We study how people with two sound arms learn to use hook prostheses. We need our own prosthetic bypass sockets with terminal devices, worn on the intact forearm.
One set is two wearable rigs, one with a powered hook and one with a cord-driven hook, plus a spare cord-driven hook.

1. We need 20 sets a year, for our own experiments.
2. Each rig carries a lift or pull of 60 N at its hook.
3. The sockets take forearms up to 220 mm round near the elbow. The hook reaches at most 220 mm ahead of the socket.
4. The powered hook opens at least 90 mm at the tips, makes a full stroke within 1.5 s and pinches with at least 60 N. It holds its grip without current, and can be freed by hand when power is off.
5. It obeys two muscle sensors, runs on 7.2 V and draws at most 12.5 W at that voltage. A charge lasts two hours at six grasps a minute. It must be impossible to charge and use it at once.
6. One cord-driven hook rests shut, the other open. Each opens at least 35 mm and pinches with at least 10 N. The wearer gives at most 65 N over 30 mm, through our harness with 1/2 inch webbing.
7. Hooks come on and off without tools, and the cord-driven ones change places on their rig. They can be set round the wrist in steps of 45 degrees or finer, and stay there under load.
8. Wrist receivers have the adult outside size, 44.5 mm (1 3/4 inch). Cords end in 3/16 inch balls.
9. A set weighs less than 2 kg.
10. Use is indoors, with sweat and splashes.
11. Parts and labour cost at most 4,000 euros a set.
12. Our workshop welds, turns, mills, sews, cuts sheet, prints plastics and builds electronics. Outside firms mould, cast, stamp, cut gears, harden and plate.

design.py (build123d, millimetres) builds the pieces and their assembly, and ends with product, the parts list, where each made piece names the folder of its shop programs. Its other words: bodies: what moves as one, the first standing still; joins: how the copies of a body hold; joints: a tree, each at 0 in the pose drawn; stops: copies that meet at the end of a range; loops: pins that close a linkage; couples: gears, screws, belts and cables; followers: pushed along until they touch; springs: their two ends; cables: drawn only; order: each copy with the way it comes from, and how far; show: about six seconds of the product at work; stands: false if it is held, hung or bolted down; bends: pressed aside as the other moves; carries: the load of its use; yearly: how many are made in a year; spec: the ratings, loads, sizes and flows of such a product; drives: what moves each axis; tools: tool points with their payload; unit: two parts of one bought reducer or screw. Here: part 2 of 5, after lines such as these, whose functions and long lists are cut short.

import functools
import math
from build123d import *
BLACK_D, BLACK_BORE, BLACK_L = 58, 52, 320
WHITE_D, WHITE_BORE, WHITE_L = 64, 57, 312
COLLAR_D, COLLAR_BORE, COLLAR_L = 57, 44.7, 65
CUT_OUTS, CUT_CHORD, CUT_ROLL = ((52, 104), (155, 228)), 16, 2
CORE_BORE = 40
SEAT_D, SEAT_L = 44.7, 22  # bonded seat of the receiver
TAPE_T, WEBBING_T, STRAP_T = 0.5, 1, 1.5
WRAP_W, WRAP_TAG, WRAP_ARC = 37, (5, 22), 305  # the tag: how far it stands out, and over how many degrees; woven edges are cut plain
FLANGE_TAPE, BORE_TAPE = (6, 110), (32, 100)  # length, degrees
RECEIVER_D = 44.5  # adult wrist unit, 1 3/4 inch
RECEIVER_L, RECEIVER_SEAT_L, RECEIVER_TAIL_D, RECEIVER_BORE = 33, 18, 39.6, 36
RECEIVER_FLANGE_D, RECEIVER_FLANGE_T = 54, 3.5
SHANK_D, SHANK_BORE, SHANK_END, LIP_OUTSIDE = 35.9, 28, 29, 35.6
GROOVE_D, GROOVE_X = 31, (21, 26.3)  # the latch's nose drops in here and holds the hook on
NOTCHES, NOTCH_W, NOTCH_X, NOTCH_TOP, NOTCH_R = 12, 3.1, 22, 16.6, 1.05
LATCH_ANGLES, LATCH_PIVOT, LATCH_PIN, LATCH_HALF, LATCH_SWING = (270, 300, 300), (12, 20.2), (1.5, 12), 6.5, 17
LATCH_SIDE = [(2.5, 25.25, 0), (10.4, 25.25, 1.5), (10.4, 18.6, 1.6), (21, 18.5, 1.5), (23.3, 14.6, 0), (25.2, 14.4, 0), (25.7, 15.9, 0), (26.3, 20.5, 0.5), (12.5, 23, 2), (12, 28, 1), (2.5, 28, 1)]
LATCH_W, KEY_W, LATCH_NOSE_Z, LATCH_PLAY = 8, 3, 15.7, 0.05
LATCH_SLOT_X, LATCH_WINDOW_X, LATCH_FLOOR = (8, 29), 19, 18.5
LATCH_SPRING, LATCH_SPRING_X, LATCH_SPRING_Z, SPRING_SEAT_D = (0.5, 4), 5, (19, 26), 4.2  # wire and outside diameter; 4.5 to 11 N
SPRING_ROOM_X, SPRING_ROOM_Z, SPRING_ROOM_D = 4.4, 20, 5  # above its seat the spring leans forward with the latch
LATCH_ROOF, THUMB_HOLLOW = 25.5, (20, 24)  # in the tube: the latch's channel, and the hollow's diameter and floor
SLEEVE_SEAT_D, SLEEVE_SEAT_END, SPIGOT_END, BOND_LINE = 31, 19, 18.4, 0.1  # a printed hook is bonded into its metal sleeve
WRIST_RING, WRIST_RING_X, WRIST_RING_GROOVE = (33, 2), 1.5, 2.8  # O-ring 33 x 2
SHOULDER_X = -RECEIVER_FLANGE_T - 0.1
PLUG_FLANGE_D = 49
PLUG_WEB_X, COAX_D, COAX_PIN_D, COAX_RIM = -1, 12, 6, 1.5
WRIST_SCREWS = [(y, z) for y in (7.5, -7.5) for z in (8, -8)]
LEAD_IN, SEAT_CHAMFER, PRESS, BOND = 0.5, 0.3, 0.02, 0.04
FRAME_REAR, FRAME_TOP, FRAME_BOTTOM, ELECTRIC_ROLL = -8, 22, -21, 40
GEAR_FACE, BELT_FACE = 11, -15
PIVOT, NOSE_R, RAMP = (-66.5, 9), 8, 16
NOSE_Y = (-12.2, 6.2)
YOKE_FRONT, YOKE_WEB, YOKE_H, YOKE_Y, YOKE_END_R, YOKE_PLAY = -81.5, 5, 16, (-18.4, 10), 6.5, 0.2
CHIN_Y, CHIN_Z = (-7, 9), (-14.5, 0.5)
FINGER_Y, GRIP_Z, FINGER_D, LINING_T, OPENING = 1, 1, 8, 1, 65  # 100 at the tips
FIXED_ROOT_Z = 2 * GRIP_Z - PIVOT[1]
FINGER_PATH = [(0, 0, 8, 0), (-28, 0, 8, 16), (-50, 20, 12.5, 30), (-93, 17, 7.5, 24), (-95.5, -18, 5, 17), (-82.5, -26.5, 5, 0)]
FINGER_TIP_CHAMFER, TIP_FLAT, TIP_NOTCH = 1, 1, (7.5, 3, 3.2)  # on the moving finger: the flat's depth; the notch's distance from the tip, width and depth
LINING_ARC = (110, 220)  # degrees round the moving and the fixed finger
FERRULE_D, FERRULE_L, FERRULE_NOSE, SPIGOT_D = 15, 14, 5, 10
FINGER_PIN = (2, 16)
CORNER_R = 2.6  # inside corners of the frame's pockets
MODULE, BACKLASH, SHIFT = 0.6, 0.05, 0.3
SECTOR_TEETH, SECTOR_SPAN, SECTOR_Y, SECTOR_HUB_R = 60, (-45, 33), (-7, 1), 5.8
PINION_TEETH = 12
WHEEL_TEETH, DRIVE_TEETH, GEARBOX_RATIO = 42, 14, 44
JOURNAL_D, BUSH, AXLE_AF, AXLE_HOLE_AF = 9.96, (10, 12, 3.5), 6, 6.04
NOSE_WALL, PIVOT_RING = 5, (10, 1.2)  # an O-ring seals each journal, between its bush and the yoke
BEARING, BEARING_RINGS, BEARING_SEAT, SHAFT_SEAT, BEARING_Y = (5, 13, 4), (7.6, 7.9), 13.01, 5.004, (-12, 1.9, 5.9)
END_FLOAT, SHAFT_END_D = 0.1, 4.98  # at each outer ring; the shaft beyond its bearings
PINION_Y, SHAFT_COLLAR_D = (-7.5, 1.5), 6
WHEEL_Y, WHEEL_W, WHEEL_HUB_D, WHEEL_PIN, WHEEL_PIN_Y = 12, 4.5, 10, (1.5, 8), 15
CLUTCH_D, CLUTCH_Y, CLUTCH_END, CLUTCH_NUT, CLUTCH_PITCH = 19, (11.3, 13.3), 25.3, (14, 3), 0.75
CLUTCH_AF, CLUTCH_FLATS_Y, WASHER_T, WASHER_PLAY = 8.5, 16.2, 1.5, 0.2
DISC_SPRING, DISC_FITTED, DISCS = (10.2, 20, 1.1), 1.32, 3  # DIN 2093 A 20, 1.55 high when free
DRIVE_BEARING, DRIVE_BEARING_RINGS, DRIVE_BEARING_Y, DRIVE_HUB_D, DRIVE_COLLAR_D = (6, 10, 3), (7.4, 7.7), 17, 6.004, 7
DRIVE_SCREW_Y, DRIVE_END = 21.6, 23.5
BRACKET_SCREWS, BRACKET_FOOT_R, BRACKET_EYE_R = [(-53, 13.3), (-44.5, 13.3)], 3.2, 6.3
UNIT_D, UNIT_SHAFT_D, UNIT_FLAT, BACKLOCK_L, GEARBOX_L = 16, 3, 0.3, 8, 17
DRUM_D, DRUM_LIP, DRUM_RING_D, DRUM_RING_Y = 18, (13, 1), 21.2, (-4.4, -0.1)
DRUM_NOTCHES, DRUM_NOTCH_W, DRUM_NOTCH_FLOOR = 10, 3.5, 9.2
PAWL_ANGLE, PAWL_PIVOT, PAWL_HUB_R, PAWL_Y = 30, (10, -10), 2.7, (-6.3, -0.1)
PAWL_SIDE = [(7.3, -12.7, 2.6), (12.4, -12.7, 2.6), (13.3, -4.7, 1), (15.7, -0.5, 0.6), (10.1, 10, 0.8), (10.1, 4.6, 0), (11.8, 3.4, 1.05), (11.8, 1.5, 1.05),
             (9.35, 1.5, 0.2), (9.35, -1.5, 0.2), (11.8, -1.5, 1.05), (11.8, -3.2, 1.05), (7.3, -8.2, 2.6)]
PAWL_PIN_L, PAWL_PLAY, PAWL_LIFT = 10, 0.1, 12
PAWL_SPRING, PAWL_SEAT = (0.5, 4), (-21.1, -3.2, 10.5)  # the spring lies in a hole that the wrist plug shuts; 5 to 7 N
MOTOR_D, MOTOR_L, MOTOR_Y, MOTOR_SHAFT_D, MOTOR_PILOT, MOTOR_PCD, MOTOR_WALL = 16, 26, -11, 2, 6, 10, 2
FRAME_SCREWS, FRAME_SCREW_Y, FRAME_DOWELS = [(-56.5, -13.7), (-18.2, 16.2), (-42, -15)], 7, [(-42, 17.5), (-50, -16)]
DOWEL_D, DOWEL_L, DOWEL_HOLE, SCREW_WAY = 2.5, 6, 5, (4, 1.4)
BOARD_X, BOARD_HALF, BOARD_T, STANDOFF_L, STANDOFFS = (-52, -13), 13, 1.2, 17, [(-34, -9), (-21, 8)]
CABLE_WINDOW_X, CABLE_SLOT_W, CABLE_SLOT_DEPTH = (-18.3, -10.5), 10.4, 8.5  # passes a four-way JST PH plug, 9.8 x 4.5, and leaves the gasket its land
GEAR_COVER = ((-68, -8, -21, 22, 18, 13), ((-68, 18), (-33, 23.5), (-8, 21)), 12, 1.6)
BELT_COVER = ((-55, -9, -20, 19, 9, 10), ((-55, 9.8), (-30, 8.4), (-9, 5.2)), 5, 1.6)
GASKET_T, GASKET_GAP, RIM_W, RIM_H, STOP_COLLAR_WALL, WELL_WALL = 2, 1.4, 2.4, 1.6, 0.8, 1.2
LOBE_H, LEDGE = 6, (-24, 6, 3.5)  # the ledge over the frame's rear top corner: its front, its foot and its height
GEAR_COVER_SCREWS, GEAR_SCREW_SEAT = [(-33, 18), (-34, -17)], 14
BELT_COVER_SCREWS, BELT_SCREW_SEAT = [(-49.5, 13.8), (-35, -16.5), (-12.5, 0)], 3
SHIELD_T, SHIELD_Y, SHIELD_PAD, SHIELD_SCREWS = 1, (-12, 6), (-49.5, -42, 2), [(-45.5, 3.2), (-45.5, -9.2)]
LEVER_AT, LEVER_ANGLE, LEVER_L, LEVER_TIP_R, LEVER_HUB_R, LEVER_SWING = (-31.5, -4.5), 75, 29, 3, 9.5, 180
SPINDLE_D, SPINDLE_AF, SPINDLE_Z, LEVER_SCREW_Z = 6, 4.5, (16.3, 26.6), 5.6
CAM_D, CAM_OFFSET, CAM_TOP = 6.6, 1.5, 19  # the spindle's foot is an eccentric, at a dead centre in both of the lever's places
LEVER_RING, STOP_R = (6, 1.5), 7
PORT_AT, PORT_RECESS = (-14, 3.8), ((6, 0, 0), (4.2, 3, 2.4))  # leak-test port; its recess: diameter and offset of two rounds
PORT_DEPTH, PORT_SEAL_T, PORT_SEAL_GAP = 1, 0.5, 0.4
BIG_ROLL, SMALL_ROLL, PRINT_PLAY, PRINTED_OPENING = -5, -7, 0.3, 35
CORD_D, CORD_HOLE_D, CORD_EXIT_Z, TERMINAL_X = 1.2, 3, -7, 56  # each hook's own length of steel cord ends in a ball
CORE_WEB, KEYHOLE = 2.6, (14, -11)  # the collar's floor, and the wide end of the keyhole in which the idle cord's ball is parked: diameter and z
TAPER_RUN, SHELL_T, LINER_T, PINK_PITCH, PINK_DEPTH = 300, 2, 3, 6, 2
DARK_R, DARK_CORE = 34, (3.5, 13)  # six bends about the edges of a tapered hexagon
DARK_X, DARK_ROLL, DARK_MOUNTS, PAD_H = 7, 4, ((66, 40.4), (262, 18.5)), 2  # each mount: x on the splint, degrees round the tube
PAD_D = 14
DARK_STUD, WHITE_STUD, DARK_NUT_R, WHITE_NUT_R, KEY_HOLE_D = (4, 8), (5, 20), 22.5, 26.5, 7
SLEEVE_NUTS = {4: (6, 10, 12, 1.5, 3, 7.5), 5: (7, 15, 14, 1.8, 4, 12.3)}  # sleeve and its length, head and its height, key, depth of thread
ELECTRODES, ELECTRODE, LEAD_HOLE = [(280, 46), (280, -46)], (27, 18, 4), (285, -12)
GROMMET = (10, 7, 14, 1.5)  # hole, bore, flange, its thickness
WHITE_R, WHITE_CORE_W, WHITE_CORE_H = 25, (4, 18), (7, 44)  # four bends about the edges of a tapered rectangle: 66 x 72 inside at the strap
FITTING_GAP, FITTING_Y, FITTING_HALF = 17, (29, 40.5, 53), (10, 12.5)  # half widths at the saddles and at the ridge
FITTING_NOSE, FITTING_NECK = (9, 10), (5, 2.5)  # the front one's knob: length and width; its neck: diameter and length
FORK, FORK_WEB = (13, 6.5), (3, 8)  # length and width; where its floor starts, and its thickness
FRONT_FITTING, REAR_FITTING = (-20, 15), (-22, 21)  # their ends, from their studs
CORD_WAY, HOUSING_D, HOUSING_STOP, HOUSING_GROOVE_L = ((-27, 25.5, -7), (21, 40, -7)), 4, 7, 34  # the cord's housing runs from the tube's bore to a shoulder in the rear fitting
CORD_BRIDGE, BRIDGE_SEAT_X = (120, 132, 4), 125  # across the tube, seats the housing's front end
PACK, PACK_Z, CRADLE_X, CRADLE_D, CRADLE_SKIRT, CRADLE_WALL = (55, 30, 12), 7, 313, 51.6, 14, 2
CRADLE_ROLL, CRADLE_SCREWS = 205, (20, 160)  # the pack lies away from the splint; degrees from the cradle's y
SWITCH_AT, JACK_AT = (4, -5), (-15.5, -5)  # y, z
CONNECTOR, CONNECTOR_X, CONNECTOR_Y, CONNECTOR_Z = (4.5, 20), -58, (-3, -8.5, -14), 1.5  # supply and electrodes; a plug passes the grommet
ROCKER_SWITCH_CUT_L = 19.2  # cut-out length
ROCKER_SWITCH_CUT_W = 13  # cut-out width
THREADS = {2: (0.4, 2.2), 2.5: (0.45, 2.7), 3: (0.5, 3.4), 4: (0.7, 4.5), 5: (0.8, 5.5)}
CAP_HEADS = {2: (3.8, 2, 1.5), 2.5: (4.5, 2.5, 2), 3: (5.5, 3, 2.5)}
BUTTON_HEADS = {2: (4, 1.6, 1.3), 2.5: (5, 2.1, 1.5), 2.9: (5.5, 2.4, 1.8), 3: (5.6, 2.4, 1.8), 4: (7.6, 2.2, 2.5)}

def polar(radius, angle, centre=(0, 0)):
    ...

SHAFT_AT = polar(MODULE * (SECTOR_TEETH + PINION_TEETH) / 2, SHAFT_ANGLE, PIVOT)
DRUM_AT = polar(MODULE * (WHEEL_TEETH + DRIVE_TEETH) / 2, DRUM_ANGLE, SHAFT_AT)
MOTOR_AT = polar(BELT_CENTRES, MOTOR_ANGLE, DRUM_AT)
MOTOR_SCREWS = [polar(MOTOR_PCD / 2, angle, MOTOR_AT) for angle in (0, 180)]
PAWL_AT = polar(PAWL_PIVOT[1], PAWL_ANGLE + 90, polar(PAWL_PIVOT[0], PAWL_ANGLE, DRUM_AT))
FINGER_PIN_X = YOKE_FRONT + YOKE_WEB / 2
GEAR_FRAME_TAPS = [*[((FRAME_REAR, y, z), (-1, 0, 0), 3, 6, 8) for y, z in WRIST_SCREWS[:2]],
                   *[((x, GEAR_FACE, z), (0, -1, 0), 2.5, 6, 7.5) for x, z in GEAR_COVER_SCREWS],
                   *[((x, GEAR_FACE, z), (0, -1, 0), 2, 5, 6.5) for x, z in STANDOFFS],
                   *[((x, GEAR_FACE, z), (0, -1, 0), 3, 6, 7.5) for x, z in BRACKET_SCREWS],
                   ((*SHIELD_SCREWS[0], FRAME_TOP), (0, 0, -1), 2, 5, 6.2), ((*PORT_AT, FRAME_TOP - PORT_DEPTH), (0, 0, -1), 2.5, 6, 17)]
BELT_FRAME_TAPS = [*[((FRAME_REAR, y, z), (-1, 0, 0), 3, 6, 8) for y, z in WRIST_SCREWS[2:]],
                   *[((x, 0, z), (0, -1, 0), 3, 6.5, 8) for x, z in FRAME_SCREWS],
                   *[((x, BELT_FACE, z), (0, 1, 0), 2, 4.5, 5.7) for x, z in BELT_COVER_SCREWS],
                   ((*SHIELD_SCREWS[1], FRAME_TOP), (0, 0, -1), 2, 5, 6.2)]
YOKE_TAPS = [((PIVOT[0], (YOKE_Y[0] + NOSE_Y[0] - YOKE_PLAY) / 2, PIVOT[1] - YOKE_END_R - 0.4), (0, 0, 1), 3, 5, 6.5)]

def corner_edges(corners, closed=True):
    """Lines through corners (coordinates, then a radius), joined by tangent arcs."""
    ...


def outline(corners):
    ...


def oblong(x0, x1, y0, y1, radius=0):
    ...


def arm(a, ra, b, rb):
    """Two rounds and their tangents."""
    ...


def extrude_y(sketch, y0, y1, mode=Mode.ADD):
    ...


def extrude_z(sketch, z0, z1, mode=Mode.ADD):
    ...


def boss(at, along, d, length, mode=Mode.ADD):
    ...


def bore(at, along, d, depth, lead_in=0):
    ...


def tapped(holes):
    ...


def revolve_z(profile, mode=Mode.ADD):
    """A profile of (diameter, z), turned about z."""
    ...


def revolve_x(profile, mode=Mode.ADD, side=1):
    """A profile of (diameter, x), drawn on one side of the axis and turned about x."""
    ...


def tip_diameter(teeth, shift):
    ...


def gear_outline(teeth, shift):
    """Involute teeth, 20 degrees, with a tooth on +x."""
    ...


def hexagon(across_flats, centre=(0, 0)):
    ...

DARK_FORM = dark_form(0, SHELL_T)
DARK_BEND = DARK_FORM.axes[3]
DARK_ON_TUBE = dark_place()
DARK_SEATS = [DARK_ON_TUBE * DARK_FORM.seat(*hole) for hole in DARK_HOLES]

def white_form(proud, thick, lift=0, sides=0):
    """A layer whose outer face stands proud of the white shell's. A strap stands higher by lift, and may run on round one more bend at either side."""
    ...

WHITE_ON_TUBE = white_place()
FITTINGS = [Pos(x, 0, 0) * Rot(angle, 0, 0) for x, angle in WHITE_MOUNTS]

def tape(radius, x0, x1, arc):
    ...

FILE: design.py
def make_front_wrap():
    with BuildPart() as wrap:
        tape(BLACK_D / 2, 0, WRAP_W, WRAP_ARC)
        tape(BLACK_D / 2, WRAP_W, WRAP_W + WRAP_TAG[0], WRAP_TAG[1])
    return wrap.part


def make_flange_tape():
    with BuildPart() as strip:
        tape(RECEIVER_FLANGE_D / 2, 0, *FLANGE_TAPE)
    return strip.part


def make_bore_tape():
    with BuildPart() as strip:
        tape(WHITE_BORE / 2 - TAPE_T, 0, *BORE_TAPE)
    return strip.part


# ======== Tubes, collar, fittings, cradle
def tube_profile(d, inside, length):
    cone = (inside - CORE_BORE) / 2
    return [(SEAT_D + 2 * LEAD_IN, 0), (d - 1, 0), (d, 0.5), (d, length - 0.5), (d - 1, length), (inside + 1, length), (inside, length - 0.5),
            (inside, SEAT_L + 5 + cone), (CORE_BORE, SEAT_L + 5), (CORE_BORE, SEAT_L + 3), (SEAT_D, SEAT_L), (SEAT_D, LEAD_IN)]


def nut_seat(place, tube_bore, d):
    """A flat boss inside the tube for a sleeve nut, whose head looks along z, and a hole for the key in the wall opposite"""
    seat, (shank, _, head, *_) = Plane(place), SLEEVE_NUTS[d]
    height = tube_bore / 2 - math.hypot(seat.origin.Y, seat.origin.Z) + LEAD_IN
    with Locations(place):
        Cone(head / 2 + height, head / 2 + 1, height, align=(Align.CENTER, Align.CENTER, Align.MAX))
    bore(seat.origin, -seat.z_dir, shank + PRINT_PLAY, 12)
    bore(seat.origin + seat.z_dir * tube_bore / 2, seat.z_dir, KEY_HOLE_D, tube_bore)


def latch_way(angle, x=0):  # on the underside
    half = LATCH_W / 2 + LEAD_IN
    extrude(Rot(angle - 90, 0, 0) * oblong(-1, x + LATCH_SLOT_X[1], -half, half), amount=LATCH_ROOF, mode=Mode.SUBTRACT)
    bore((x + LATCH_SPRING_X, *polar(THUMB_HOLLOW[1], angle)), (0, *polar(1, angle)), THUMB_HOLLOW[0], WHITE_D)


DARK_NUTS = [seat * Pos(0, 0, DARK_NUT_R - BLACK_D / 2 - PAD_H) * Rot(180, 0, 0) for seat in DARK_SEATS]
WHITE_NUTS = [place * Pos(0, WHITE_NUT_R, 0) * Rot(90, 0, 0) for place in FITTINGS]


def make_black_tube():
    with BuildPart() as tube:
        revolve_x(tube_profile(BLACK_D, BLACK_BORE, BLACK_L))
        for seat, place in zip(map(Plane, DARK_SEATS), DARK_NUTS):  # pads under the splint
            with Locations(seat.offset(1)):
                Cone(PAD_D / 2 + PAD_H + 1, PAD_D / 2 - 2, PAD_H + 3, align=(Align.CENTER, Align.CENTER, Align.MAX))
            nut_seat(place, BLACK_BORE, DARK_STUD[0])
        bend = DARK_BEND.located(DARK_ON_TUBE)
        for x, _ in DARK_MOUNTS:
            bore(bend.position + bend.direction * (x - PAD_D), bend.direction, 2 * DARK_R, 2 * PAD_D)
        lead = Plane(DARK_ON_TUBE * DARK_FORM.seat(*LEAD_HOLE))
        bore(lead.origin, -lead.z_dir, GROMMET[1] + 1, 12)
        latch_way(LATCH_ANGLES[0] + ELECTRIC_ROLL)
        for angle in CRADLE_SCREWS:
            bore((CRADLE_X - CRADLE_SKIRT / 2, 0, 0), (0, *polar(1, angle + CRADLE_ROLL)), THREADS[3][1], BLACK_D)
    return tube.part


CORD_RUN = (Vector(CORD_WAY[1]) - Vector(CORD_WAY[0])).normalized()
HOUSING_END = Vector(CORD_WAY[1]) - CORD_RUN * HOUSING_STOP


def housing_way(place):
    way = Axis(HOUSING_END, -CORD_RUN).located(place)
    bore(way.position, way.direction, HOUSING_D + PRINT_PLAY, math.dist(*CORD_WAY))


def make_white_tube():
    x0, x1, half = CORD_BRIDGE
    with BuildPart() as tube:
        revolve_x(tube_profile(WHITE_D, WHITE_BORE, WHITE_L), side=-1)
        for front, rear in CUT_OUTS:
            extrude(Rot(CUT_ROLL, 0, 0) * oblong(front, rear, -WHITE_D, -CUT_CHORD), amount=WHITE_D, both=True, mode=Mode.SUBTRACT)
        for place in WHITE_NUTS:
            nut_seat(place, WHITE_BORE, WHITE_STUD[0])
        extrude(oblong(x0, x1, -half, half), amount=WHITE_BORE / 2 + 1, both=True)
        bore((x0, 0, 0), (1, 0, 0), CORD_HOLE_D, x1 - x0, LEAD_IN)
        bore((x1, 0, 0), (-1, 0, 0), HOUSING_D + PRINT_PLAY, x1 - BRIDGE_SEAT_X, LEAD_IN)
        housing_way(FITTINGS[1])
        latch_way(LATCH_ANGLES[1] + BIG_ROLL)
    return tube.part


def make_collar():
    with BuildPart() as collar:
        revolve_x(tube_profile(COLLAR_D, COLLAR_BORE, COLLAR_L)[:7] + [(SEAT_D, LEAD_IN)])
        bore((0, 0, 0), (1, 0, 0), RECEIVER_FLANGE_D + 0.4, RECEIVER_FLANGE_T)
        latch_way(LATCH_ANGLES[2] + SMALL_ROLL, RECEIVER_FLANGE_T)
    return collar.part


def make_collar_core():
    with BuildPart() as core:
        length, floor = COLLAR_L - RECEIVER_L - RECEIVER_FLANGE_T - 1, TERMINAL_X - RECEIVER_L - math.sqrt(TERMINAL_BALL**2 - CORD_HOLE_D**2) / 2
        revolve_x([(CORE_BORE, 0), (RECEIVER_D - 1, 0), (RECEIVER_D, LEAD_IN), (RECEIVER_D, length), (CORE_BORE, length)])
        with BuildSketch(Plane.YZ.offset(floor)):
            Circle(CORE_BORE / 2)
            add(arm((0, 0), CORD_HOLE_D / 2, (0, KEYHOLE[1]), CORD_HOLE_D / 2), mode=Mode.SUBTRACT)
            with Locations((0, KEYHOLE[1])):
                Circle(KEYHOLE[0] / 2, mode=Mode.SUBTRACT)
        extrude(amount=-CORE_WEB)
    return core.part


def fitting(ends, place):
    """A ridged and forked spacer with a saddle for the tube and one for the splint; y runs from the tube's axis along its stud."""
    (front, rear), (low, middle, high), (saddle, ridge) = ends, FITTING_Y, FITTING_HALF
    splint = place.inverse() * WHITE_ON_TUBE * white_form(0, WHITE_R / 2).blank(0, TAPER_RUN)
    shank, length, *_ = SLEEVE_NUTS[WHITE_STUD[0]]
    with BuildPart(mode=Mode.PRIVATE) as block:
        side = [(low, saddle, 0), (middle, ridge, 3), (high, saddle, 0)]
        extrude(Plane.YZ.offset(front) * outline(side + [(y, -z, r) for y, z, r in side[::-1]]), amount=rear - front)
        extrude_z(outline([(front, low - 1, 5), (rear, low - 1, 11), (rear, high, 11), (front, high, 5)]), -ridge, ridge, Mode.INTERSECT)
        extrude_y(outline([(front, -ridge, 3), (rear, -ridge, 11), (rear, ridge, 11), (front, ridge, 3)]), 0, high + 1, Mode.INTERSECT)
        for end, z0, z1 in ((FORK_WEB[0], -ridge, ridge), (FORK[0], FORK_WEB[1] / 2, ridge), (FORK[0], -ridge, -FORK_WEB[1] / 2)):
            extrude_z(oblong(front - 2, front + end, middle - FORK[1] / 2, middle + FORK[1] / 2, 1), z0, z1, Mode.SUBTRACT)
        bore((front, 0, 0), (1, 0, 0), WHITE_D, rear - front)
        add(splint, mode=Mode.SUBTRACT)
        bore((0, 0, 0), (0, 1, 0), THREADS[WHITE_STUD[0]][1], WHITE_D)
        bore((0, 0, 0), (0, 1, 0), shank + PRINT_PLAY, WHITE_NUT_R + length + 1)
    return block.part


def make_front_fitting():
    (long, wide), (neck, gap), rear, middle = FITTING_NOSE, FITTING_NECK, FRONT_FITTING[1], FITTING_Y[1]
    with BuildPart() as front:
        with Locations((rear + gap + long / 2, middle, 0)):
            Box(long, wide, wide - 1)
        fillet(front.edges(), 4)
        boss((rear - 1, middle, 0), (1, 0, 0), neck, gap + long / 2)
        add(fitting(FRONT_FITTING, FITTINGS[0]))
    return front.part


def make_rear_fitting():
    with BuildPart() as rear:
        add(fitting(REAR_FITTING, FITTINGS[1]))
        housing_way(Location())
        mouth = [Vector(CORD_WAY[0]) + CORD_RUN * along for along in (0, HOUSING_GROOVE_L)]  # an open groove where the way leaves the saddle
        extrude(Pos(0, 0, CORD_WAY[0][2]) * outline([*[(end.X, end.Y, 0) for end in mouth], (mouth[1].X, mouth[0].Y, 0)]), amount=HOUSING_D / 2, both=True, mode=Mode.SUBTRACT)
        bore(HOUSING_END, CORD_RUN, CORD_HOLE_D, 2 * HOUSING_STOP)
    return rear.part


def make_cradle():
    half, length = PACK[1] / 2 + PRINT_PLAY, PACK[0] + 2 * PRINT_PLAY
    with BuildPart() as cradle:
        boss((0, 0, 0), (-1, 0, 0), CRADLE_D, CRADLE_SKIRT)
        chamfer(cradle.edges().filter_by(GeomType.CIRCLE), LEAD_IN)
        bore((-CRADLE_WALL, 0, 0), (-1, 0, 0), CRADLE_D - 2 * CRADLE_WALL, CRADLE_SKIRT)
        extrude_z(oblong(-length - 2 * CRADLE_WALL, 0, -half - CRADLE_WALL, half + CRADLE_WALL), PACK_Z - CRADLE_WALL, PACK_Z + 9)
        extrude_z(oblong(-length - CRADLE_WALL, -CRADLE_WALL, -half, half), PACK_Z, CRADLE_D, Mode.SUBTRACT)
        extrude_z(oblong(-length - 9, -length, 4 - half, half - 4), PACK_Z, CRADLE_D, Mode.SUBTRACT)  # way for the pack's leads
        middle = CONNECTOR_X + CONNECTOR[1] / 2
        extrude_z(oblong(middle - 5, middle, -half - CRADLE_WALL, 0.5), CONNECTOR_Z - 4, PACK_Z - CRADLE_WALL)  # the connectors' sockets are bonded into this rib
        for y in CONNECTOR_Y:
            bore((CONNECTOR_X, y, CONNECTOR_Z), (1, 0, 0), CONNECTOR[0] + 2 * BOND_LINE, CONNECTOR[1])
        for angle in CRADLE_SCREWS:
            extrude(Rot(angle, 0, 0) * oblong(LEAD_IN - CRADLE_SKIRT, -1, CRADLE_D / 2 - 8, CRADLE_D / 2 - 1), amount=3.5, both=True)
            bore((-CRADLE_SKIRT / 2, *polar(CRADLE_D / 2 - 9, angle)), (0, *polar(1, angle)), 2.3, 10)
        with BuildSketch(Plane.YZ):
            with Locations(SWITCH_AT):
                Rectangle(ROCKER_SWITCH_CUT_L + 0.2, ROCKER_SWITCH_CUT_W)
            with Locations(JACK_AT):
                Circle(4.15)
        extrude(amount=-CRADLE_WALL, mode=Mode.SUBTRACT)
    return cradle.part


# ======== Wrist
RECEIVER_OUTSIDE = [(RECEIVER_TAIL_D - 1, RECEIVER_L), (RECEIVER_TAIL_D, RECEIVER_L - LEAD_IN), (RECEIVER_TAIL_D, RECEIVER_SEAT_L + 2.5), (RECEIVER_D, RECEIVER_SEAT_L), (RECEIVER_D, 0),
                    (RECEIVER_FLANGE_D, 0), (RECEIVER_FLANGE_D, 1 - RECEIVER_FLANGE_T), (RECEIVER_FLANGE_D - 2, -RECEIVER_FLANGE_T)]
RECEIVER_INSIDE = [(RECEIVER_BORE + 1.6, -RECEIVER_FLANGE_T), (RECEIVER_BORE, 2 - RECEIVER_FLANGE_T), (RECEIVER_BORE, RECEIVER_L)]


def latch_slot(front):
    return oblong(front, LATCH_SLOT_X[1], -LATCH_W / 2 - LATCH_PLAY, LATCH_W / 2 + LATCH_PLAY, 1.6)


def pin_flats():
    return [oblong(LATCH_PIVOT[0] - 3, LATCH_PIVOT[0] + 3, side * LATCH_PIN[1] / 2, side * 15, 1.6) for side in (1, -1)]


def make_receiver():
    with BuildPart() as receiver:
        revolve_x(RECEIVER_OUTSIDE + RECEIVER_INSIDE)
        for pocket in (latch_slot(LATCH_SLOT_X[0]), *pin_flats()):
            extrude_z(pocket, LATCH_FLOOR, RECEIVER_D, Mode.SUBTRACT)
        extrude_z(latch_slot(LATCH_WINDOW_X), 0, RECEIVER_D, Mode.SUBTRACT)
        bore((LATCH_SPRING_X, 0, LATCH_SPRING_Z[0]), (0, 0, 1), SPRING_SEAT_D, RECEIVER_D)
        bore((SPRING_ROOM_X, 0, SPRING_ROOM_Z), (0, 0, 1), SPRING_ROOM_D, RECEIVER_D)
        bore((LATCH_PIVOT[0], -LATCH_PIN[1] / 2, LATCH_PIVOT[1]), (0, 1, 0), *LATCH_PIN)
    return receiver.part


def make_latch():
    with BuildPart() as latch:
        extrude_y(outline(LATCH_SIDE), -LATCH_W / 2, LATCH_W / 2)
        for side in (1, -1):
            extrude_z(oblong(LATCH_WINDOW_X, SHANK_END, side * KEY_W / 2, side * LATCH_W), 0, LATCH_NOSE_Z, Mode.SUBTRACT)
        bore((LATCH_SPRING_X, 0, 0), (0, 0, 1), SPRING_SEAT_D, LATCH_SPRING_Z[1])
        bore((LATCH_PIVOT[0], -LATCH_W / 2, LATCH_PIVOT[1]), (0, 1, 0), LATCH_PIN[0] + LATCH_PLAY, LATCH_W)
    return latch.part


RING_GROOVE_X = (WRIST_RING_X - WRIST_RING_GROOVE / 2, WRIST_RING_X + WRIST_RING_GROOVE / 2)
# The wrist's shank from its shoulder to its end: O-ring groove, journal, latch groove, lip
SHANK = [(SHANK_D, SHOULDER_X), (SHANK_D, RING_GROOVE_X[0]), *[(WRIST_RING[0], x) for x in RING_GROOVE_X], (SHANK_D, RING_GROOVE_X[1]), (SHANK_D, GROOVE_X[0] - 1), (LIP_OUTSIDE, GROOVE_X[0]),
         *[(GROOVE_D, x) for x in GROOVE_X], (LIP_OUTSIDE, GROOVE_X[1]), (LIP_OUTSIDE, SHANK_END - LEAD_IN), (LIP_OUTSIDE - 2 * LEAD_IN, SHANK_END)]


def notches():
    with BuildSketch(Plane.YZ.offset(NOTCH_X), mode=Mode.PRIVATE) as slots:
        with PolarLocations(SHANK_BORE / 2, NOTCHES):
            RectangleRounded(2 * NOTCH_TOP - SHANK_BORE, NOTCH_W, NOTCH_R)
    extrude(slots.sketch, amount=SHANK_END - NOTCH_X, mode=Mode.SUBTRACT)


def make_wrist_plug():
    with BuildPart() as plug:
        revolve_x([(COAX_D, FRAME_REAR), (PLUG_FLANGE_D - 2, FRAME_REAR), (PLUG_FLANGE_D, FRAME_REAR + 1), (PLUG_FLANGE_D, SHOULDER_X - 1), (PLUG_FLANGE_D - 2, SHOULDER_X),
                   *SHANK, (SHANK_BORE, SHANK_END), (SHANK_BORE, PLUG_WEB_X), (COAX_D, PLUG_WEB_X)])
        notches()
        for y, z in WRIST_SCREWS:
            bore((FRAME_REAR, y, z), (1, 0, 0), THREADS[3][1], 10)
    return plug.part


SLEEVE_INSIDE = [(SLEEVE_SEAT_D + 2 * LEAD_IN, SHOULDER_X), (SLEEVE_SEAT_D, SHOULDER_X + LEAD_IN), (SLEEVE_SEAT_D, SLEEVE_SEAT_END), (SHANK_BORE, SLEEVE_SEAT_END), (SHANK_BORE, SHANK_END)]


def make_wrist_sleeve():
    with BuildPart() as bush:
        revolve_x(SHANK + SLEEVE_INSIDE[::-1])
        notches()
    return bush.part


# ======== Electric hook: frame
NOSE_FRONT = PIVOT[0] - NOSE_R


def nose_corners(proud=0):
    """The frame's top where it starts to fall, and the corner round the pivot."""
    r = NOSE_R + proud
    corner = PIVOT[1] + r * math.tan(math.radians(45 - RAMP / 2))
    return [(PIVOT[0] - r + (FRAME_TOP + proud - corner) / math.tan(math.radians(RAMP)), FRAME_TOP + proud, 0), (PIVOT[0] - r, corner, r)]


def frame_outline(rear_corners):
    return outline([(FRAME_REAR, FRAME_BOTTOM, 8), *rear_corners, *nose_corners(), (NOSE_FRONT, CHIN_Z[0], 0), (-61, FRAME_BOTTOM, 20)])


def yoke_room(grow=0):
    """Where a yoke arm swings beside the nose."""
    r = YOKE_END_R + YOKE_PLAY + grow
    return outline([(PIVOT[0] + r, PIVOT[1] - r + 1, r), (PIVOT[0] + r, 40, 0), (-95, 40, 0), (-95, PIVOT[1] - r - 5.5, 0)])


def sector_room():
    reach, hub = tip_diameter(SECTOR_TEETH, -SHIFT) / 2 + 0.8 - CORNER_R, SECTOR_HUB_R + 0.7 - CORNER_R
    low, high, spread = SECTOR_SPAN[0] - OPENING + 8.5, SECTOR_SPAN[1] - 3, math.degrees(math.acos(hub / reach))
    with BuildSketch(mode=Mode.PRIVATE) as room:
        with BuildLine():
            rim = ThreePointArc(*[polar(reach, angle, PIVOT) for angle in (low, 0, high)])
            back = ThreePointArc(*[polar(hub, angle, PIVOT) for angle in (high + spread, 145, low - spread)])
            Line(rim @ 1, back @ 0)
            Line(back @ 1, rim @ 0)
        make_face()
        offset(amount=CORNER_R)
    return room.sketch


def gear_frame_outline():
    return frame_outline([(FRAME_REAR, FRAME_TOP, 1)])


def belt_frame_outline():
    return frame_outline([(FRAME_REAR, FRAME_TOP - 5, 2), (-19, FRAME_TOP, 10)])


def chin():
    return oblong(YOKE_FRONT, NOSE_FRONT, *CHIN_Z)


def cable_slot(rear=0):
    return oblong(CABLE_WINDOW_X[0], rear, -CABLE_SLOT_W / 2, CABLE_SLOT_W / 2, CORNER_R)


def plug_window():  # opens into the motor's way
    return cable_slot(CABLE_WINDOW_X[1]) + arm((CABLE_WINDOW_X[0] + 4, -1), CORNER_R, MOTOR_AT, CORNER_R)


def gear_way():
    return arm(SHAFT_AT, 4, DRUM_AT, 4)


def spindle_room():
    half = CAM_OFFSET + CAM_D / 2 + CORNER_R
    return oblong(LEVER_AT[0] - half, LEVER_AT[0] + half, DRUM_AT[1], CAM_TOP, CORNER_R)


def pawl_room():
    (x, z), r = PAWL_AT, PAWL_HUB_R + 0.3
    return outline([(x - r, z - r, CORNER_R), (x + r, z - r, CORNER_R), (x + r, PAWL_SEAT[2] + 2, CORNER_R), (x - r - 0.5, CAM_TOP, CORNER_R), (LEVER_AT[0], CAM_TOP, CORNER_R), (LEVER_AT[0], DRUM_AT[1], CORNER_R)])


def screw_way():  # for the axle's set screw
    return oblong(PIVOT[0] - SCREW_WAY[0] / 2, PIVOT[0] + SCREW_WAY[0] / 2, FRAME_BOTTOM - 2, PIVOT[1])


# Bores from the parting face: centre, diameter, depth
GEAR_FRAME_SEATS = [(PIVOT, BUSH[1], NOSE_Y[1]), (SHAFT_AT, BEARING_SEAT, BEARING_Y[2] + BEARING[2] + END_FLOAT), (DRUM_AT, DRUM_D, GEAR_FACE)]
GEAR_FRAME_BORES = [(SHAFT_AT, BEARING[1] - 2, GEAR_FACE), (MOTOR_AT, MOTOR_D + 0.4, GEAR_FACE)]
BELT_FRAME_SEATS = [(PIVOT, BUSH[1], -BELT_FACE), (SHAFT_AT, BEARING_SEAT, END_FLOAT - BEARING_Y[0]), (DRUM_AT, DRUM_D, -BELT_FACE)]
BELT_FRAME_BORES = [(SHAFT_AT, BEARING[1] - 2, 0.6 - BEARING_Y[0]), (DRUM_AT, DRUM_RING_D + 0.2, 0.1 - DRUM_RING_Y[0]), (MOTOR_AT, MOTOR_D + 0.2, -MOTOR_Y)]
MOTOR_RECESS = (MOTOR_PCD + 4.6, MOTOR_Y - MOTOR_WALL - BELT_FACE)
SPINDLE_ROOM_Y, PAWL_ROOM_Y, FIXED_SEAT_L = LEVER_AT[1] - CAM_OFFSET - CAM_D / 2 - 0.2, PAWL_Y[0] - PAWL_PLAY, YOKE_WEB + 0.4
PAWL_SPRING_HOLE = ((FRAME_REAR, *PAWL_SEAT[1:]), (-1, 0, 0), SPRING_SEAT_D, FRAME_REAR - PAWL_SEAT[0])

def finger_seat(z, depth):
    bore((YOKE_FRONT, FINGER_Y, z), (1, 0, 0), SPIGOT_D, depth, SEAT_CHAMFER)
    bore((FINGER_PIN_X, YOKE_Y[1], z), (0, -1, 0), FINGER_PIN[0], FINGER_PIN[1] + 2)


def make_gear_frame():
    with BuildPart() as frame:
        extrude_y(gear_frame_outline(), 0, GEAR_FACE)
        extrude_y(chin(), *CHIN_Y)
        extrude_y(yoke_room(), NOSE_Y[1], GEAR_FACE, Mode.SUBTRACT)
        finger_seat(FIXED_ROOT_Z, FIXED_SEAT_L)
        extrude_y(sector_room(), 0, NOSE_Y[1] - NOSE_WALL, Mode.SUBTRACT)
        extrude_y(cable_slot(), 0, CABLE_SLOT_DEPTH, Mode.SUBTRACT)
        extrude_y(plug_window(), 0, GEAR_FACE, Mode.SUBTRACT)
        bore((PIVOT[0], NOSE_Y[1], PIVOT[1]), (0, -1, 0), BUSH[1], 1, SEAT_CHAMFER)
        for (x, z), d, depth in (*GEAR_FRAME_SEATS, *GEAR_FRAME_BORES, *[(spot, DOWEL_D + PRESS, DOWEL_HOLE) for spot in FRAME_DOWELS]):
            bore((x, 0, z), (0, 1, 0), d, depth)
        for (x, z), d, depth in GEAR_FRAME_SEATS[1:]:
            bore((x, 0, z), (0, 1, 0), d, depth, SEAT_CHAMFER)
        for x, z in FRAME_SCREWS:
            bore((x, 0, z), (0, 1, 0), THREADS[3][1], GEAR_FACE)
            bore((x, FRAME_SCREW_Y, z), (0, 1, 0), CAP_HEADS[3][0] + 0.5, GEAR_FACE)
        for d, x, y in PORT_RECESS:
            bore((PORT_AT[0] + x, PORT_AT[1] + y, FRAME_TOP), (0, 0, -1), d, PORT_DEPTH)
        tapped(GEAR_FRAME_TAPS)
    return frame.part


STOP_AT = (LEVER_AT[0], LEVER_AT[1] - STOP_R)


def make_belt_frame():
    with BuildPart() as frame:
        extrude_y(belt_frame_outline(), BELT_FACE, 0)
        extrude_y(yoke_room(), BELT_FACE, NOSE_Y[0], Mode.SUBTRACT)
        extrude_y(screw_way(), BELT_FACE, BELT_FACE + SCREW_WAY[1], Mode.SUBTRACT)
        extrude_y(sector_room(), NOSE_Y[0] + NOSE_WALL, 0, Mode.SUBTRACT)
        extrude_y(gear_way(), DRUM_RING_Y[0] - 0.1, 0, Mode.SUBTRACT)
        extrude_y(spindle_room(), SPINDLE_ROOM_Y, 0, Mode.SUBTRACT)
        extrude_y(pawl_room(), PAWL_ROOM_Y, 0, Mode.SUBTRACT)
        bore((PAWL_AT[0], PAWL_ROOM_Y, PAWL_AT[1]), (0, -1, 0), DOWEL_D - PRESS, DOWEL_HOLE)
        bore(*PAWL_SPRING_HOLE)
        for (x, z), d, depth in (*BELT_FRAME_SEATS, *BELT_FRAME_BORES, (MOTOR_AT, MOTOR_PILOT, -BELT_FACE), *[(spot, THREADS[2][1], -BELT_FACE) for spot in MOTOR_SCREWS],
                                 *[(spot, DOWEL_D - PRESS, DOWEL_HOLE) for spot in FRAME_DOWELS]):
            bore((x, 0, z), (0, -1, 0), d, depth)
        bore((SHAFT_AT[0], 0, SHAFT_AT[1]), (0, -1, 0), BEARING_SEAT, 1, SEAT_CHAMFER)
        bore((PIVOT[0], NOSE_Y[0], PIVOT[1]), (0, 1, 0), BUSH[1], 1, SEAT_CHAMFER)
        bore((MOTOR_AT[0], BELT_FACE, MOTOR_AT[1]), (0, 1, 0), *MOTOR_RECESS)
        bore((*LEVER_AT, FRAME_TOP), (0, 0, -1), SPINDLE_D, 5)
        bore((*STOP_AT, FRAME_TOP), (0, 0, -1), DOWEL_D - PRESS, DOWEL_HOLE)
        tapped(BELT_FRAME_TAPS)
    return frame.part


def yoke_outline():
    corners = ((YOKE_FRONT + YOKE_WEB, 1), (YOKE_FRONT, 1), (YOKE_FRONT, -1), (YOKE_FRONT + YOKE_WEB, -1))
    with BuildSketch(mode=Mode.PRIVATE) as side:
        with BuildLine():
            end = ThreePointArc(*[polar(YOKE_END_R, angle, PIVOT) for angle in (-82, 0, 82)])
            Polyline(end @ 1, *[(x, PIVOT[1] + up * YOKE_H / 2) for x, up in corners], end @ 0)
        make_face()
    return side.sketch


def make_yoke():
    with BuildPart() as yoke:
        extrude_y(yoke_outline(), *YOKE_Y)
        extrude_y(hexagon(AXLE_HOLE_AF, PIVOT), *YOKE_Y, Mode.SUBTRACT)
        extrude_z(oblong(YOKE_FRONT + YOKE_WEB, 0, NOSE_Y[0] - YOKE_PLAY, NOSE_Y[1] + YOKE_PLAY), 0, FRAME_TOP, Mode.SUBTRACT)
        finger_seat(PIVOT[1], YOKE_WEB)
        tapped(YOKE_TAPS)
    return yoke.part


def ferrule_profile():
    return [(FINGER_D + 1.6, FERRULE_L), (FERRULE_D, FERRULE_L - FERRULE_NOSE), (FERRULE_D, 0), (SPIGOT_D + PRESS, 0), (SPIGOT_D + PRESS, 0.3 - YOKE_WEB), (SPIGOT_D - 0.4, -YOKE_WEB)]


FERRULE_NOSE_R = 6


def make_ferrule():
    nose, *rest = [(d / 2, z) for d, z in ferrule_profile()]
    with BuildPart() as ferrule:
        with BuildSketch(Plane.XZ):
            with BuildLine():
                RadiusArc(nose, rest[0], FERRULE_NOSE_R)
                Polyline(*rest, (0, -YOKE_WEB), (0, FERRULE_L), nose)
            make_face()
        revolve(axis=Axis.Z)
        bore((0, 0, FERRULE_L), (0, 0, -1), FINGER_D + 0.03, FERRULE_L + YOKE_WEB)
        bore((0, SPIGOT_D, -YOKE_WEB / 2), (0, -1, 0), FINGER_PIN[0], 2 * SPIGOT_D)
    return ferrule.part


def finger_line(side):
    return corner_edges([(x, y, side * z, r) for x, y, z, r in FINGER_PATH], closed=False)


def run_along(edges, section, first=0):
    """The section carried along straights and bends without twist, from edge number first on."""
    lengths = []
    for edge in edges:
        if edge.geom_type == GeomType.LINE:
            lengths.append(Solid.extrude(section, edge @ 1 - edge @ 0))
            section = section.translate(edge @ 1 - edge @ 0)
        else:
            axis, angle = Axis(edge.arc_center, (edge % 0).cross(edge % 1)), math.degrees(edge.length / edge.radius)
            lengths.append(Solid.revolve(section, angle, axis))
            section = section.rotate(axis, angle)
    return lengths[first].fuse(*lengths[first + 1:], tol=1e-4, glue=True)


def metal_finger(side):
    line = finger_line(side)
    with BuildPart() as finger:
        add(run_along(line, Face(Wire.make_circle(FINGER_D / 2, Plane(line[0] @ 0, (0, 0, -side), (-1, 0, 0))))))
        chamfer(finger.faces().filter_by(GeomType.PLANE).sort_by(Axis.X)[0].edges(), FINGER_TIP_CHAMFER)
        chamfer(finger.faces().filter_by(GeomType.PLANE).sort_by(Axis.X)[-1].edges(), FINGER_TIP_CHAMFER)
        bore(line[0] @ 0 + Vector(-YOKE_WEB / 2, FINGER_D, 0), (0, -1, 0), FINGER_PIN[0], 2 * FINGER_D)
    return finger.part


TIP_WAY = math.degrees(math.atan2(FINGER_PATH[-1][1] - FINGER_PATH[-2][1], FINGER_PATH[-1][0] - FINGER_PATH[-2][0]))
ON_TIP, TIP_TOP = Pos(*FINGER_PATH[-1][:2]) * Rot(0, 0, TIP_WAY), FINGER_PATH[-1][2] + FINGER_D / 2


def make_moving_finger():
    rod, (back, width, depth) = metal_finger(1), TIP_NOTCH
    with BuildPart() as finger:
        add(rod)
        extrude_z(ON_TIP * oblong(-back, FINGER_D, -FINGER_D, FINGER_D), TIP_TOP - TIP_FLAT, TIP_TOP + 1, Mode.SUBTRACT)
        extrude_z(ON_TIP * arm((-back, -FINGER_D), width / 2, (-back, -width / 2), width / 2), TIP_TOP - depth, TIP_TOP + 1, Mode.SUBTRACT)
    return finger.part


def make_fixed_finger():
    return metal_finger(-1)


def lining(side, arc):
    line = finger_line(side)
    with BuildSketch() as section:
        with BuildLine():
            rims = [ThreePointArc(*[polar(r, way * arc / 2) for way in (-1, 0, 1)]) for r in (FINGER_D / 2, FINGER_D / 2 + LINING_T)]
            for end in (0, 1):
                Line(rims[0] @ end, rims[1] @ end)
        make_face()
    with BuildPart() as strip:
        add(run_along(line, Plane(line[0] @ 0, (0, 0, -side), (-1, 0, 0)) * section.face(), 3))
    return strip.part


def make_moving_lining():
    return lining(1, LINING_ARC[0])


def make_fixed_lining():
    return lining(-1, LINING_ARC[1])


# ======== Electric hook: gearing. On gears, shafts, clutch and drum, z is the hook's y.
def sector_fan():
    (low, high), root, beyond = SECTOR_SPAN, MODULE * SECTOR_TEETH / 2 - 1, MODULE * SECTOR_TEETH / 2 + 1
    spread = math.degrees(math.acos(SECTOR_HUB_R / root))
    with BuildSketch(mode=Mode.PRIVATE) as fan:
        with BuildLine():
            back = ThreePointArc(*[polar(SECTOR_HUB_R, -angle) for angle in (high + spread, 180, low - spread)])
            rim = ThreePointArc(*[polar(beyond, -angle) for angle in (low, 0, high)])
            Polyline(back @ 1, polar(root, -low), rim @ 0)
            Polyline(rim @ 1, polar(root, -high), back @ 0)
        make_face()
    return fan.sketch


def make_sector():
    with BuildPart() as sector:
        with BuildSketch(Plane.XY.offset(SECTOR_Y[0])):
            add(sector_fan())
            add(gear_outline(SECTOR_TEETH, -SHIFT), mode=Mode.INTERSECT)
        extrude(amount=SECTOR_Y[1] - SECTOR_Y[0])
        revolve_z([(0, NOSE_Y[0]), (JOURNAL_D - 0.6, NOSE_Y[0]), (JOURNAL_D, NOSE_Y[0] + 0.3), (JOURNAL_D, NOSE_Y[1] - 0.3), (JOURNAL_D - 0.6, NOSE_Y[1]), (0, NOSE_Y[1])])
        extrude_z(hexagon(AXLE_HOLE_AF), *NOSE_Y, Mode.SUBTRACT)
    return sector.part


def make_axle():
    with BuildPart() as axle:
        extrude_z(hexagon(AXLE_AF), *YOKE_Y)
    return axle.part


WHEEL_PIN_HOLE = ((-WHEEL_HUB_D / 2, 0, WHEEL_PIN_Y), (1, 0, 0), WHEEL_PIN[0], WHEEL_HUB_D + 1)
JOURNALS = [(BEARING_Y[0], BEARING_Y[0] + BEARING[2]), (BEARING_Y[1], BEARING_Y[2] + BEARING[2])]
SHAFT_PROFILE = [(BEARING[0] - 0.6, BEARING_Y[0]), (SHAFT_SEAT, BEARING_Y[0] + 0.3), (SHAFT_SEAT, JOURNALS[0][1]), (SHAFT_COLLAR_D, JOURNALS[0][1]),
                 (SHAFT_COLLAR_D, PINION_Y[0]), (SHAFT_COLLAR_D, PINION_Y[1]), (SHAFT_COLLAR_D, BEARING_Y[1]), (SHAFT_SEAT, BEARING_Y[1]), (SHAFT_SEAT, JOURNALS[1][1]),
                 (SHAFT_END_D, JOURNALS[1][1]), (SHAFT_END_D, CLUTCH_END - 0.3), (BEARING[0] - 0.6, CLUTCH_END)]


def make_pinion_shaft():
    with BuildPart() as shaft:
        revolve_z([(0, BEARING_Y[0]), *SHAFT_PROFILE, (0, CLUTCH_END)])
        extrude_z(gear_outline(PINION_TEETH, SHIFT), *PINION_Y)
        bore(*WHEEL_PIN_HOLE)
    return shaft.part


CLUTCH_PROFILE = [(WHEEL_HUB_D - 1, CLUTCH_END), (WHEEL_HUB_D, CLUTCH_END - LEAD_IN), (WHEEL_HUB_D, CLUTCH_Y[1]), (CLUTCH_D, CLUTCH_Y[1]), (CLUTCH_D, CLUTCH_Y[0])]
WHEEL_BORE, WHEEL_RECESS_D, DISCS_Y = WHEEL_HUB_D + 0.04, CLUTCH_D + 0.6, WHEEL_Y + WHEEL_W + WASHER_T


def make_clutch_hub():
    with BuildPart() as hub:
        revolve_z([(0, CLUTCH_END), *CLUTCH_PROFILE, (0, CLUTCH_Y[0])])
        for side in (1, -1):
            extrude_z(oblong(-WHEEL_HUB_D, WHEEL_HUB_D, side * CLUTCH_AF / 2, side * WHEEL_HUB_D), CLUTCH_FLATS_Y, CLUTCH_END, Mode.SUBTRACT)
        bore((0, 0, CLUTCH_Y[0]), (0, 0, 1), BEARING[0], CLUTCH_END, SEAT_CHAMFER)
        bore(*WHEEL_PIN_HOLE)
    return hub.part


def make_clutch_washer():
    with BuildPart() as washer:
        boss((0, 0, 0), (0, 0, 1), DISC_SPRING[1], WASHER_T)
        with BuildSketch():
            Circle((WHEEL_HUB_D + WASHER_PLAY) / 2)
            Rectangle(DISC_SPRING[1], CLUTCH_AF + WASHER_PLAY, mode=Mode.INTERSECT)
        extrude(amount=WASHER_T, mode=Mode.SUBTRACT)
    return washer.part


def make_wheel():
    with BuildPart() as wheel:
        extrude_z(gear_outline(WHEEL_TEETH, -SHIFT), WHEEL_Y, WHEEL_Y + WHEEL_W)
        bore((0, 0, WHEEL_Y), (0, 0, 1), WHEEL_RECESS_D, CLUTCH_Y[1] - WHEEL_Y)
        bore((0, 0, CLUTCH_Y[1]), (0, 0, 1), WHEEL_BORE, WHEEL_W, SEAT_CHAMFER)
    return wheel.part


DRIVE_HUB = [(DRIVE_BEARING[0] - 0.6, DRIVE_END), (DRIVE_HUB_D, DRIVE_END - 0.3), (DRIVE_HUB_D, DRIVE_BEARING_Y), (DRIVE_COLLAR_D, DRIVE_BEARING_Y), (DRIVE_COLLAR_D, WHEEL_Y + WHEEL_W)]
DRIVE_BORE = UNIT_SHAFT_D + BOND / 2


def make_drive_pinion():
    with BuildPart() as pinion:
        extrude_z(gear_outline(DRIVE_TEETH, SHIFT), WHEEL_Y, WHEEL_Y + WHEEL_W)
        revolve_z([(0, DRIVE_END), *DRIVE_HUB, (0, WHEEL_Y + WHEEL_W)])
        bore((0, 0, WHEEL_Y), (0, 0, 1), DRIVE_BORE, DRIVE_END - WHEEL_Y, SEAT_CHAMFER)
        bore((0, 0, DRIVE_SCREW_Y), (1, 0, 0), 2, DRIVE_HUB_D)
    return pinion.part


BRACKET_SEAT, BRACKET_TOP = DRIVE_BEARING[1] + BOND / 2, DRIVE_BEARING_Y + DRIVE_BEARING[2]


def bracket_foot():
    return arm(BRACKET_SCREWS[0], BRACKET_FOOT_R, BRACKET_SCREWS[1], BRACKET_FOOT_R)


def bracket_outline():
    return bracket_foot() + arm(BRACKET_SCREWS[1], BRACKET_FOOT_R, DRUM_AT, BRACKET_EYE_R)


def make_pinion_bracket():
    with BuildPart() as bracket:
        extrude_y(bracket_foot(), GEAR_FACE, DRIVE_BEARING_Y)
        extrude_y(bracket_outline(), DRIVE_BEARING_Y, BRACKET_TOP)
        bore((DRUM_AT[0], DRIVE_BEARING_Y, DRUM_AT[1]), (0, 1, 0), BRACKET_SEAT, DRIVE_BEARING[2], SEAT_CHAMFER)
        for x, z in BRACKET_SCREWS:
            bore((x, GEAR_FACE, z), (0, 1, 0), THREADS[3][1], BRACKET_TOP - GEAR_FACE)
    return bracket.part


DRUM_FIT = DRUM_D - 0.05
DRUM_OUTSIDE = [(DRUM_FIT - 0.6, BELT_FACE), (DRUM_FIT, BELT_FACE + 0.3), (DRUM_FIT, DRUM_RING_Y[0]), (DRUM_RING_D, DRUM_RING_Y[0]),
                (DRUM_RING_D, DRUM_RING_Y[1]), (DRUM_FIT, DRUM_RING_Y[1]), (DRUM_FIT, GEAR_FACE - 0.3), (DRUM_FIT - 0.6, GEAR_FACE)]
BACKLOCK_Y = BELT_FACE + DRUM_LIP[1]
GEARBOX_Y = BACKLOCK_Y + BACKLOCK_L
DRUM_INSIDE = [(UNIT_D + 0.4, GEAR_FACE), (UNIT_D + BOND, GEAR_FACE - LEAD_IN), (UNIT_D + BOND, BACKLOCK_Y), (DRUM_LIP[0], BACKLOCK_Y), (DRUM_LIP[0], BELT_FACE)]


def make_drum():
    with BuildPart() as drum:
        revolve_z(DRUM_OUTSIDE + DRUM_INSIDE)
        with BuildSketch(Plane.XY.offset(DRUM_RING_Y[0])):
            with PolarLocations(DRUM_RING_D / 2, DRUM_NOTCHES):
                Rectangle(DRUM_RING_D - 2 * DRUM_NOTCH_FLOOR, DRUM_NOTCH_W)
        extrude(amount=DRUM_RING_Y[1] - DRUM_RING_Y[0], mode=Mode.SUBTRACT)
    return drum.part


PAWL_BORE = DOWEL_D + PAWL_PLAY


def pawl_outline():
    return Pos(*DRUM_AT) * Rot(0, 0, PAWL_ANGLE) * outline(PAWL_SIDE)


def make_release_pawl():
    with BuildPart() as pawl:
        extrude_y(pawl_outline(), *PAWL_Y)
        bore((PAWL_AT[0], 0, PAWL_AT[1]), (0, -1, 0), PAWL_BORE, -PAWL_ROOM_Y)
    return pawl.part


SPINDLE_PROFILE = [(SPINDLE_D - 0.04, CAM_TOP), (SPINDLE_D - 0.04, SPINDLE_Z[1] - 0.3), (SPINDLE_D - 0.64, SPINDLE_Z[1])]
SPINDLE_FLATS_Z = FRAME_TOP + 1.1
SPINDLE_TAP = ((0, 0, SPINDLE_Z[1]), (0, 0, -1), 3, 5.5, 6.6)


def make_spindle():
    with BuildPart() as spindle:
        revolve_z([(0, CAM_TOP), *SPINDLE_PROFILE, (0, SPINDLE_Z[1])])
        boss((-CAM_OFFSET, 0, SPINDLE_Z[0]), (0, 0, 1), CAM_D, CAM_TOP - SPINDLE_Z[0])
        for angle in range(0, 360, 90):
            extrude_z(Rot(0, 0, angle) * oblong(SPINDLE_AF / 2, 5, -5, 5), SPINDLE_FLATS_Z, SPINDLE_Z[1], Mode.SUBTRACT)
        tapped([SPINDLE_TAP])
    return spindle.part


def make_board():
    with BuildPart() as board:
        with BuildSketch():
            add(oblong(*BOARD_X, -BOARD_HALF, BOARD_HALF, 3))
            with Locations(*STANDOFFS):
                Circle(THREADS[2][1] / 2, mode=Mode.SUBTRACT)
        extrude(amount=BOARD_T)
    return board.part


# ======== Electric hook: covers and lever. A cover stands on y = 0.
def cover_plan(plan, inset=0):
    x0, x1, z0, z1, front, rear = plan
    return outline([(x0 + inset, z0 + inset, front - inset), (x1 - inset, z0 + inset, rear - inset), (x1 - inset, z1 - inset, rear - inset), (x0 + inset, z1 - inset, front - inset)])


def dome(cover, side, inset=0):
    plan, crown, edge, _ = cover
    with BuildPart(mode=Mode.PRIVATE) as body:
        extrude_y(cover_plan(plan, inset), *sorted((0, side * 40)))
        arc = Edge.make_three_point_arc(*[(x, side * (height - inset)) for x, height in crown])
        with Locations(arc.arc_center):
            Cylinder(arc.radius, 100, mode=Mode.INTERSECT)
        fillet(body.faces().sort_by(Axis((0, 0, 0), (0, side, 0)))[-1].edges(), edge - inset)
    return body.part


def well_sizes(thread):
    """Diameters of the well for a cover screw's head, of its boss, and of the collar that passes through the gasket."""
    well = CAP_HEADS[thread][0] + 0.5
    return well, well + 2 * WELL_WALL, THREADS[thread][1] + 2 * STOP_COLLAR_WALL


def screw_wells(cover, side, spots, thread, seat):
    well, outside, collar = well_sizes(thread)
    for x, z in spots:
        add(Solid.make_cylinder(outside / 2, 40, Plane((x, 0, z), z_dir=(0, side, 0))) & dome(cover, side, cover[3] / 2))
        boss((x, 0, z), (0, -side, 0), collar, GASKET_GAP)
        bore((x, side * seat, z), (0, -side, 0), THREADS[thread][1], seat + GASKET_GAP)
        bore((x, side * seat, z), (0, side, 0), well, 30)


def gear_rim():
    """The land that presses the gasket. It follows the yoke's room, and gives way to wheel and motor"""
    with BuildSketch(mode=Mode.PRIVATE) as rim:
        add(cover_plan(GEAR_COVER[0]))
        add(cover_plan(GEAR_COVER[0], RIM_W) - yoke_room(RIM_W), mode=Mode.SUBTRACT)
        for centre, d in ((SHAFT_AT, tip_diameter(WHEEL_TEETH, -SHIFT)), (MOTOR_AT, MOTOR_D)):
            with Locations(centre):
                Circle(d / 2 + 0.4, mode=Mode.SUBTRACT)
    return rim.sketch


def belt_rim():
    return cover_plan(BELT_COVER[0]) - cover_plan(BELT_COVER[0], RIM_W)


def make_gear_cover():
    front, foot, height = LEDGE
    with BuildPart() as cover:
        extrude_y(oblong(front, FRAME_REAR, foot, FRAME_TOP, height), 0, height)
        fillet(cover.faces().sort_by(Axis.Y)[-1].edges(), 2)
        extrude_y(arm(PIVOT, NOSE_R, (-58, 8), NOSE_R), 0, LOBE_H)
        fillet(cover.faces().sort_by(Axis.Y)[-1].edges(), 4)
        add(dome(GEAR_COVER, 1))
        with BuildPart(mode=Mode.SUBTRACT):
            add(dome(GEAR_COVER, 1, GEAR_COVER[3]))
            extrude_y(yoke_room(1.3), 0, LOBE_H, Mode.SUBTRACT)
        extrude_y(gear_rim(), 0, RIM_H)
        screw_wells(GEAR_COVER, 1, GEAR_COVER_SCREWS, 2.5, GEAR_SCREW_SEAT)
    return cover.part


def make_belt_cover():
    with BuildPart() as cover:
        add(dome(BELT_COVER, -1))
        with BuildPart(mode=Mode.SUBTRACT):
            add(dome(BELT_COVER, -1, BELT_COVER[3]))
            extrude_y(belt_rim(), -RIM_H, 0, Mode.SUBTRACT)
        screw_wells(BELT_COVER, -1, BELT_COVER_SCREWS, 2, BELT_SCREW_SEAT)
    return cover.part


def gasket(rim, spots, thread):
    _, outside, collar = well_sizes(thread)
    with BuildPart() as seal:
        with BuildSketch():
            add(rim)
            with Locations(*spots):
                Circle(outside / 2)
                Circle(collar / 2, mode=Mode.SUBTRACT)
        extrude(amount=GASKET_T)
    return seal.part


def make_gear_gasket():
    return gasket(gear_rim() - yoke_room(-1), GEAR_COVER_SCREWS, 2.5)


def make_belt_gasket():
    return gasket(belt_rim(), BELT_COVER_SCREWS, 2)


def make_nose_shield():
    x0, x1, thick = SHIELD_PAD
    with BuildPart() as shield:
        extrude_y(outline([(x1, FRAME_TOP + SHIELD_T, 0), *nose_corners(SHIELD_T), (NOSE_FRONT - SHIELD_T, 7, 0), (NOSE_FRONT, 7, 0), *nose_corners()[::-1], (x1, FRAME_TOP, 0)]), *SHIELD_Y)
        extrude_y(outline([(x1, FRAME_TOP, 0), (x1, FRAME_TOP + thick, 0.5), (x0, FRAME_TOP + thick, 0.5), (x0, FRAME_TOP, 0)]), *SHIELD_Y)
        for x, y in SHIELD_SCREWS:
            bore((x, y, FRAME_TOP), (0, 0, 1), THREADS[2][1], thick)
            bore((x, y, FRAME_TOP + SHIELD_T), (0, 0, 1), BUTTON_HEADS[2][0] + 0.3, thick)
    return shield.part
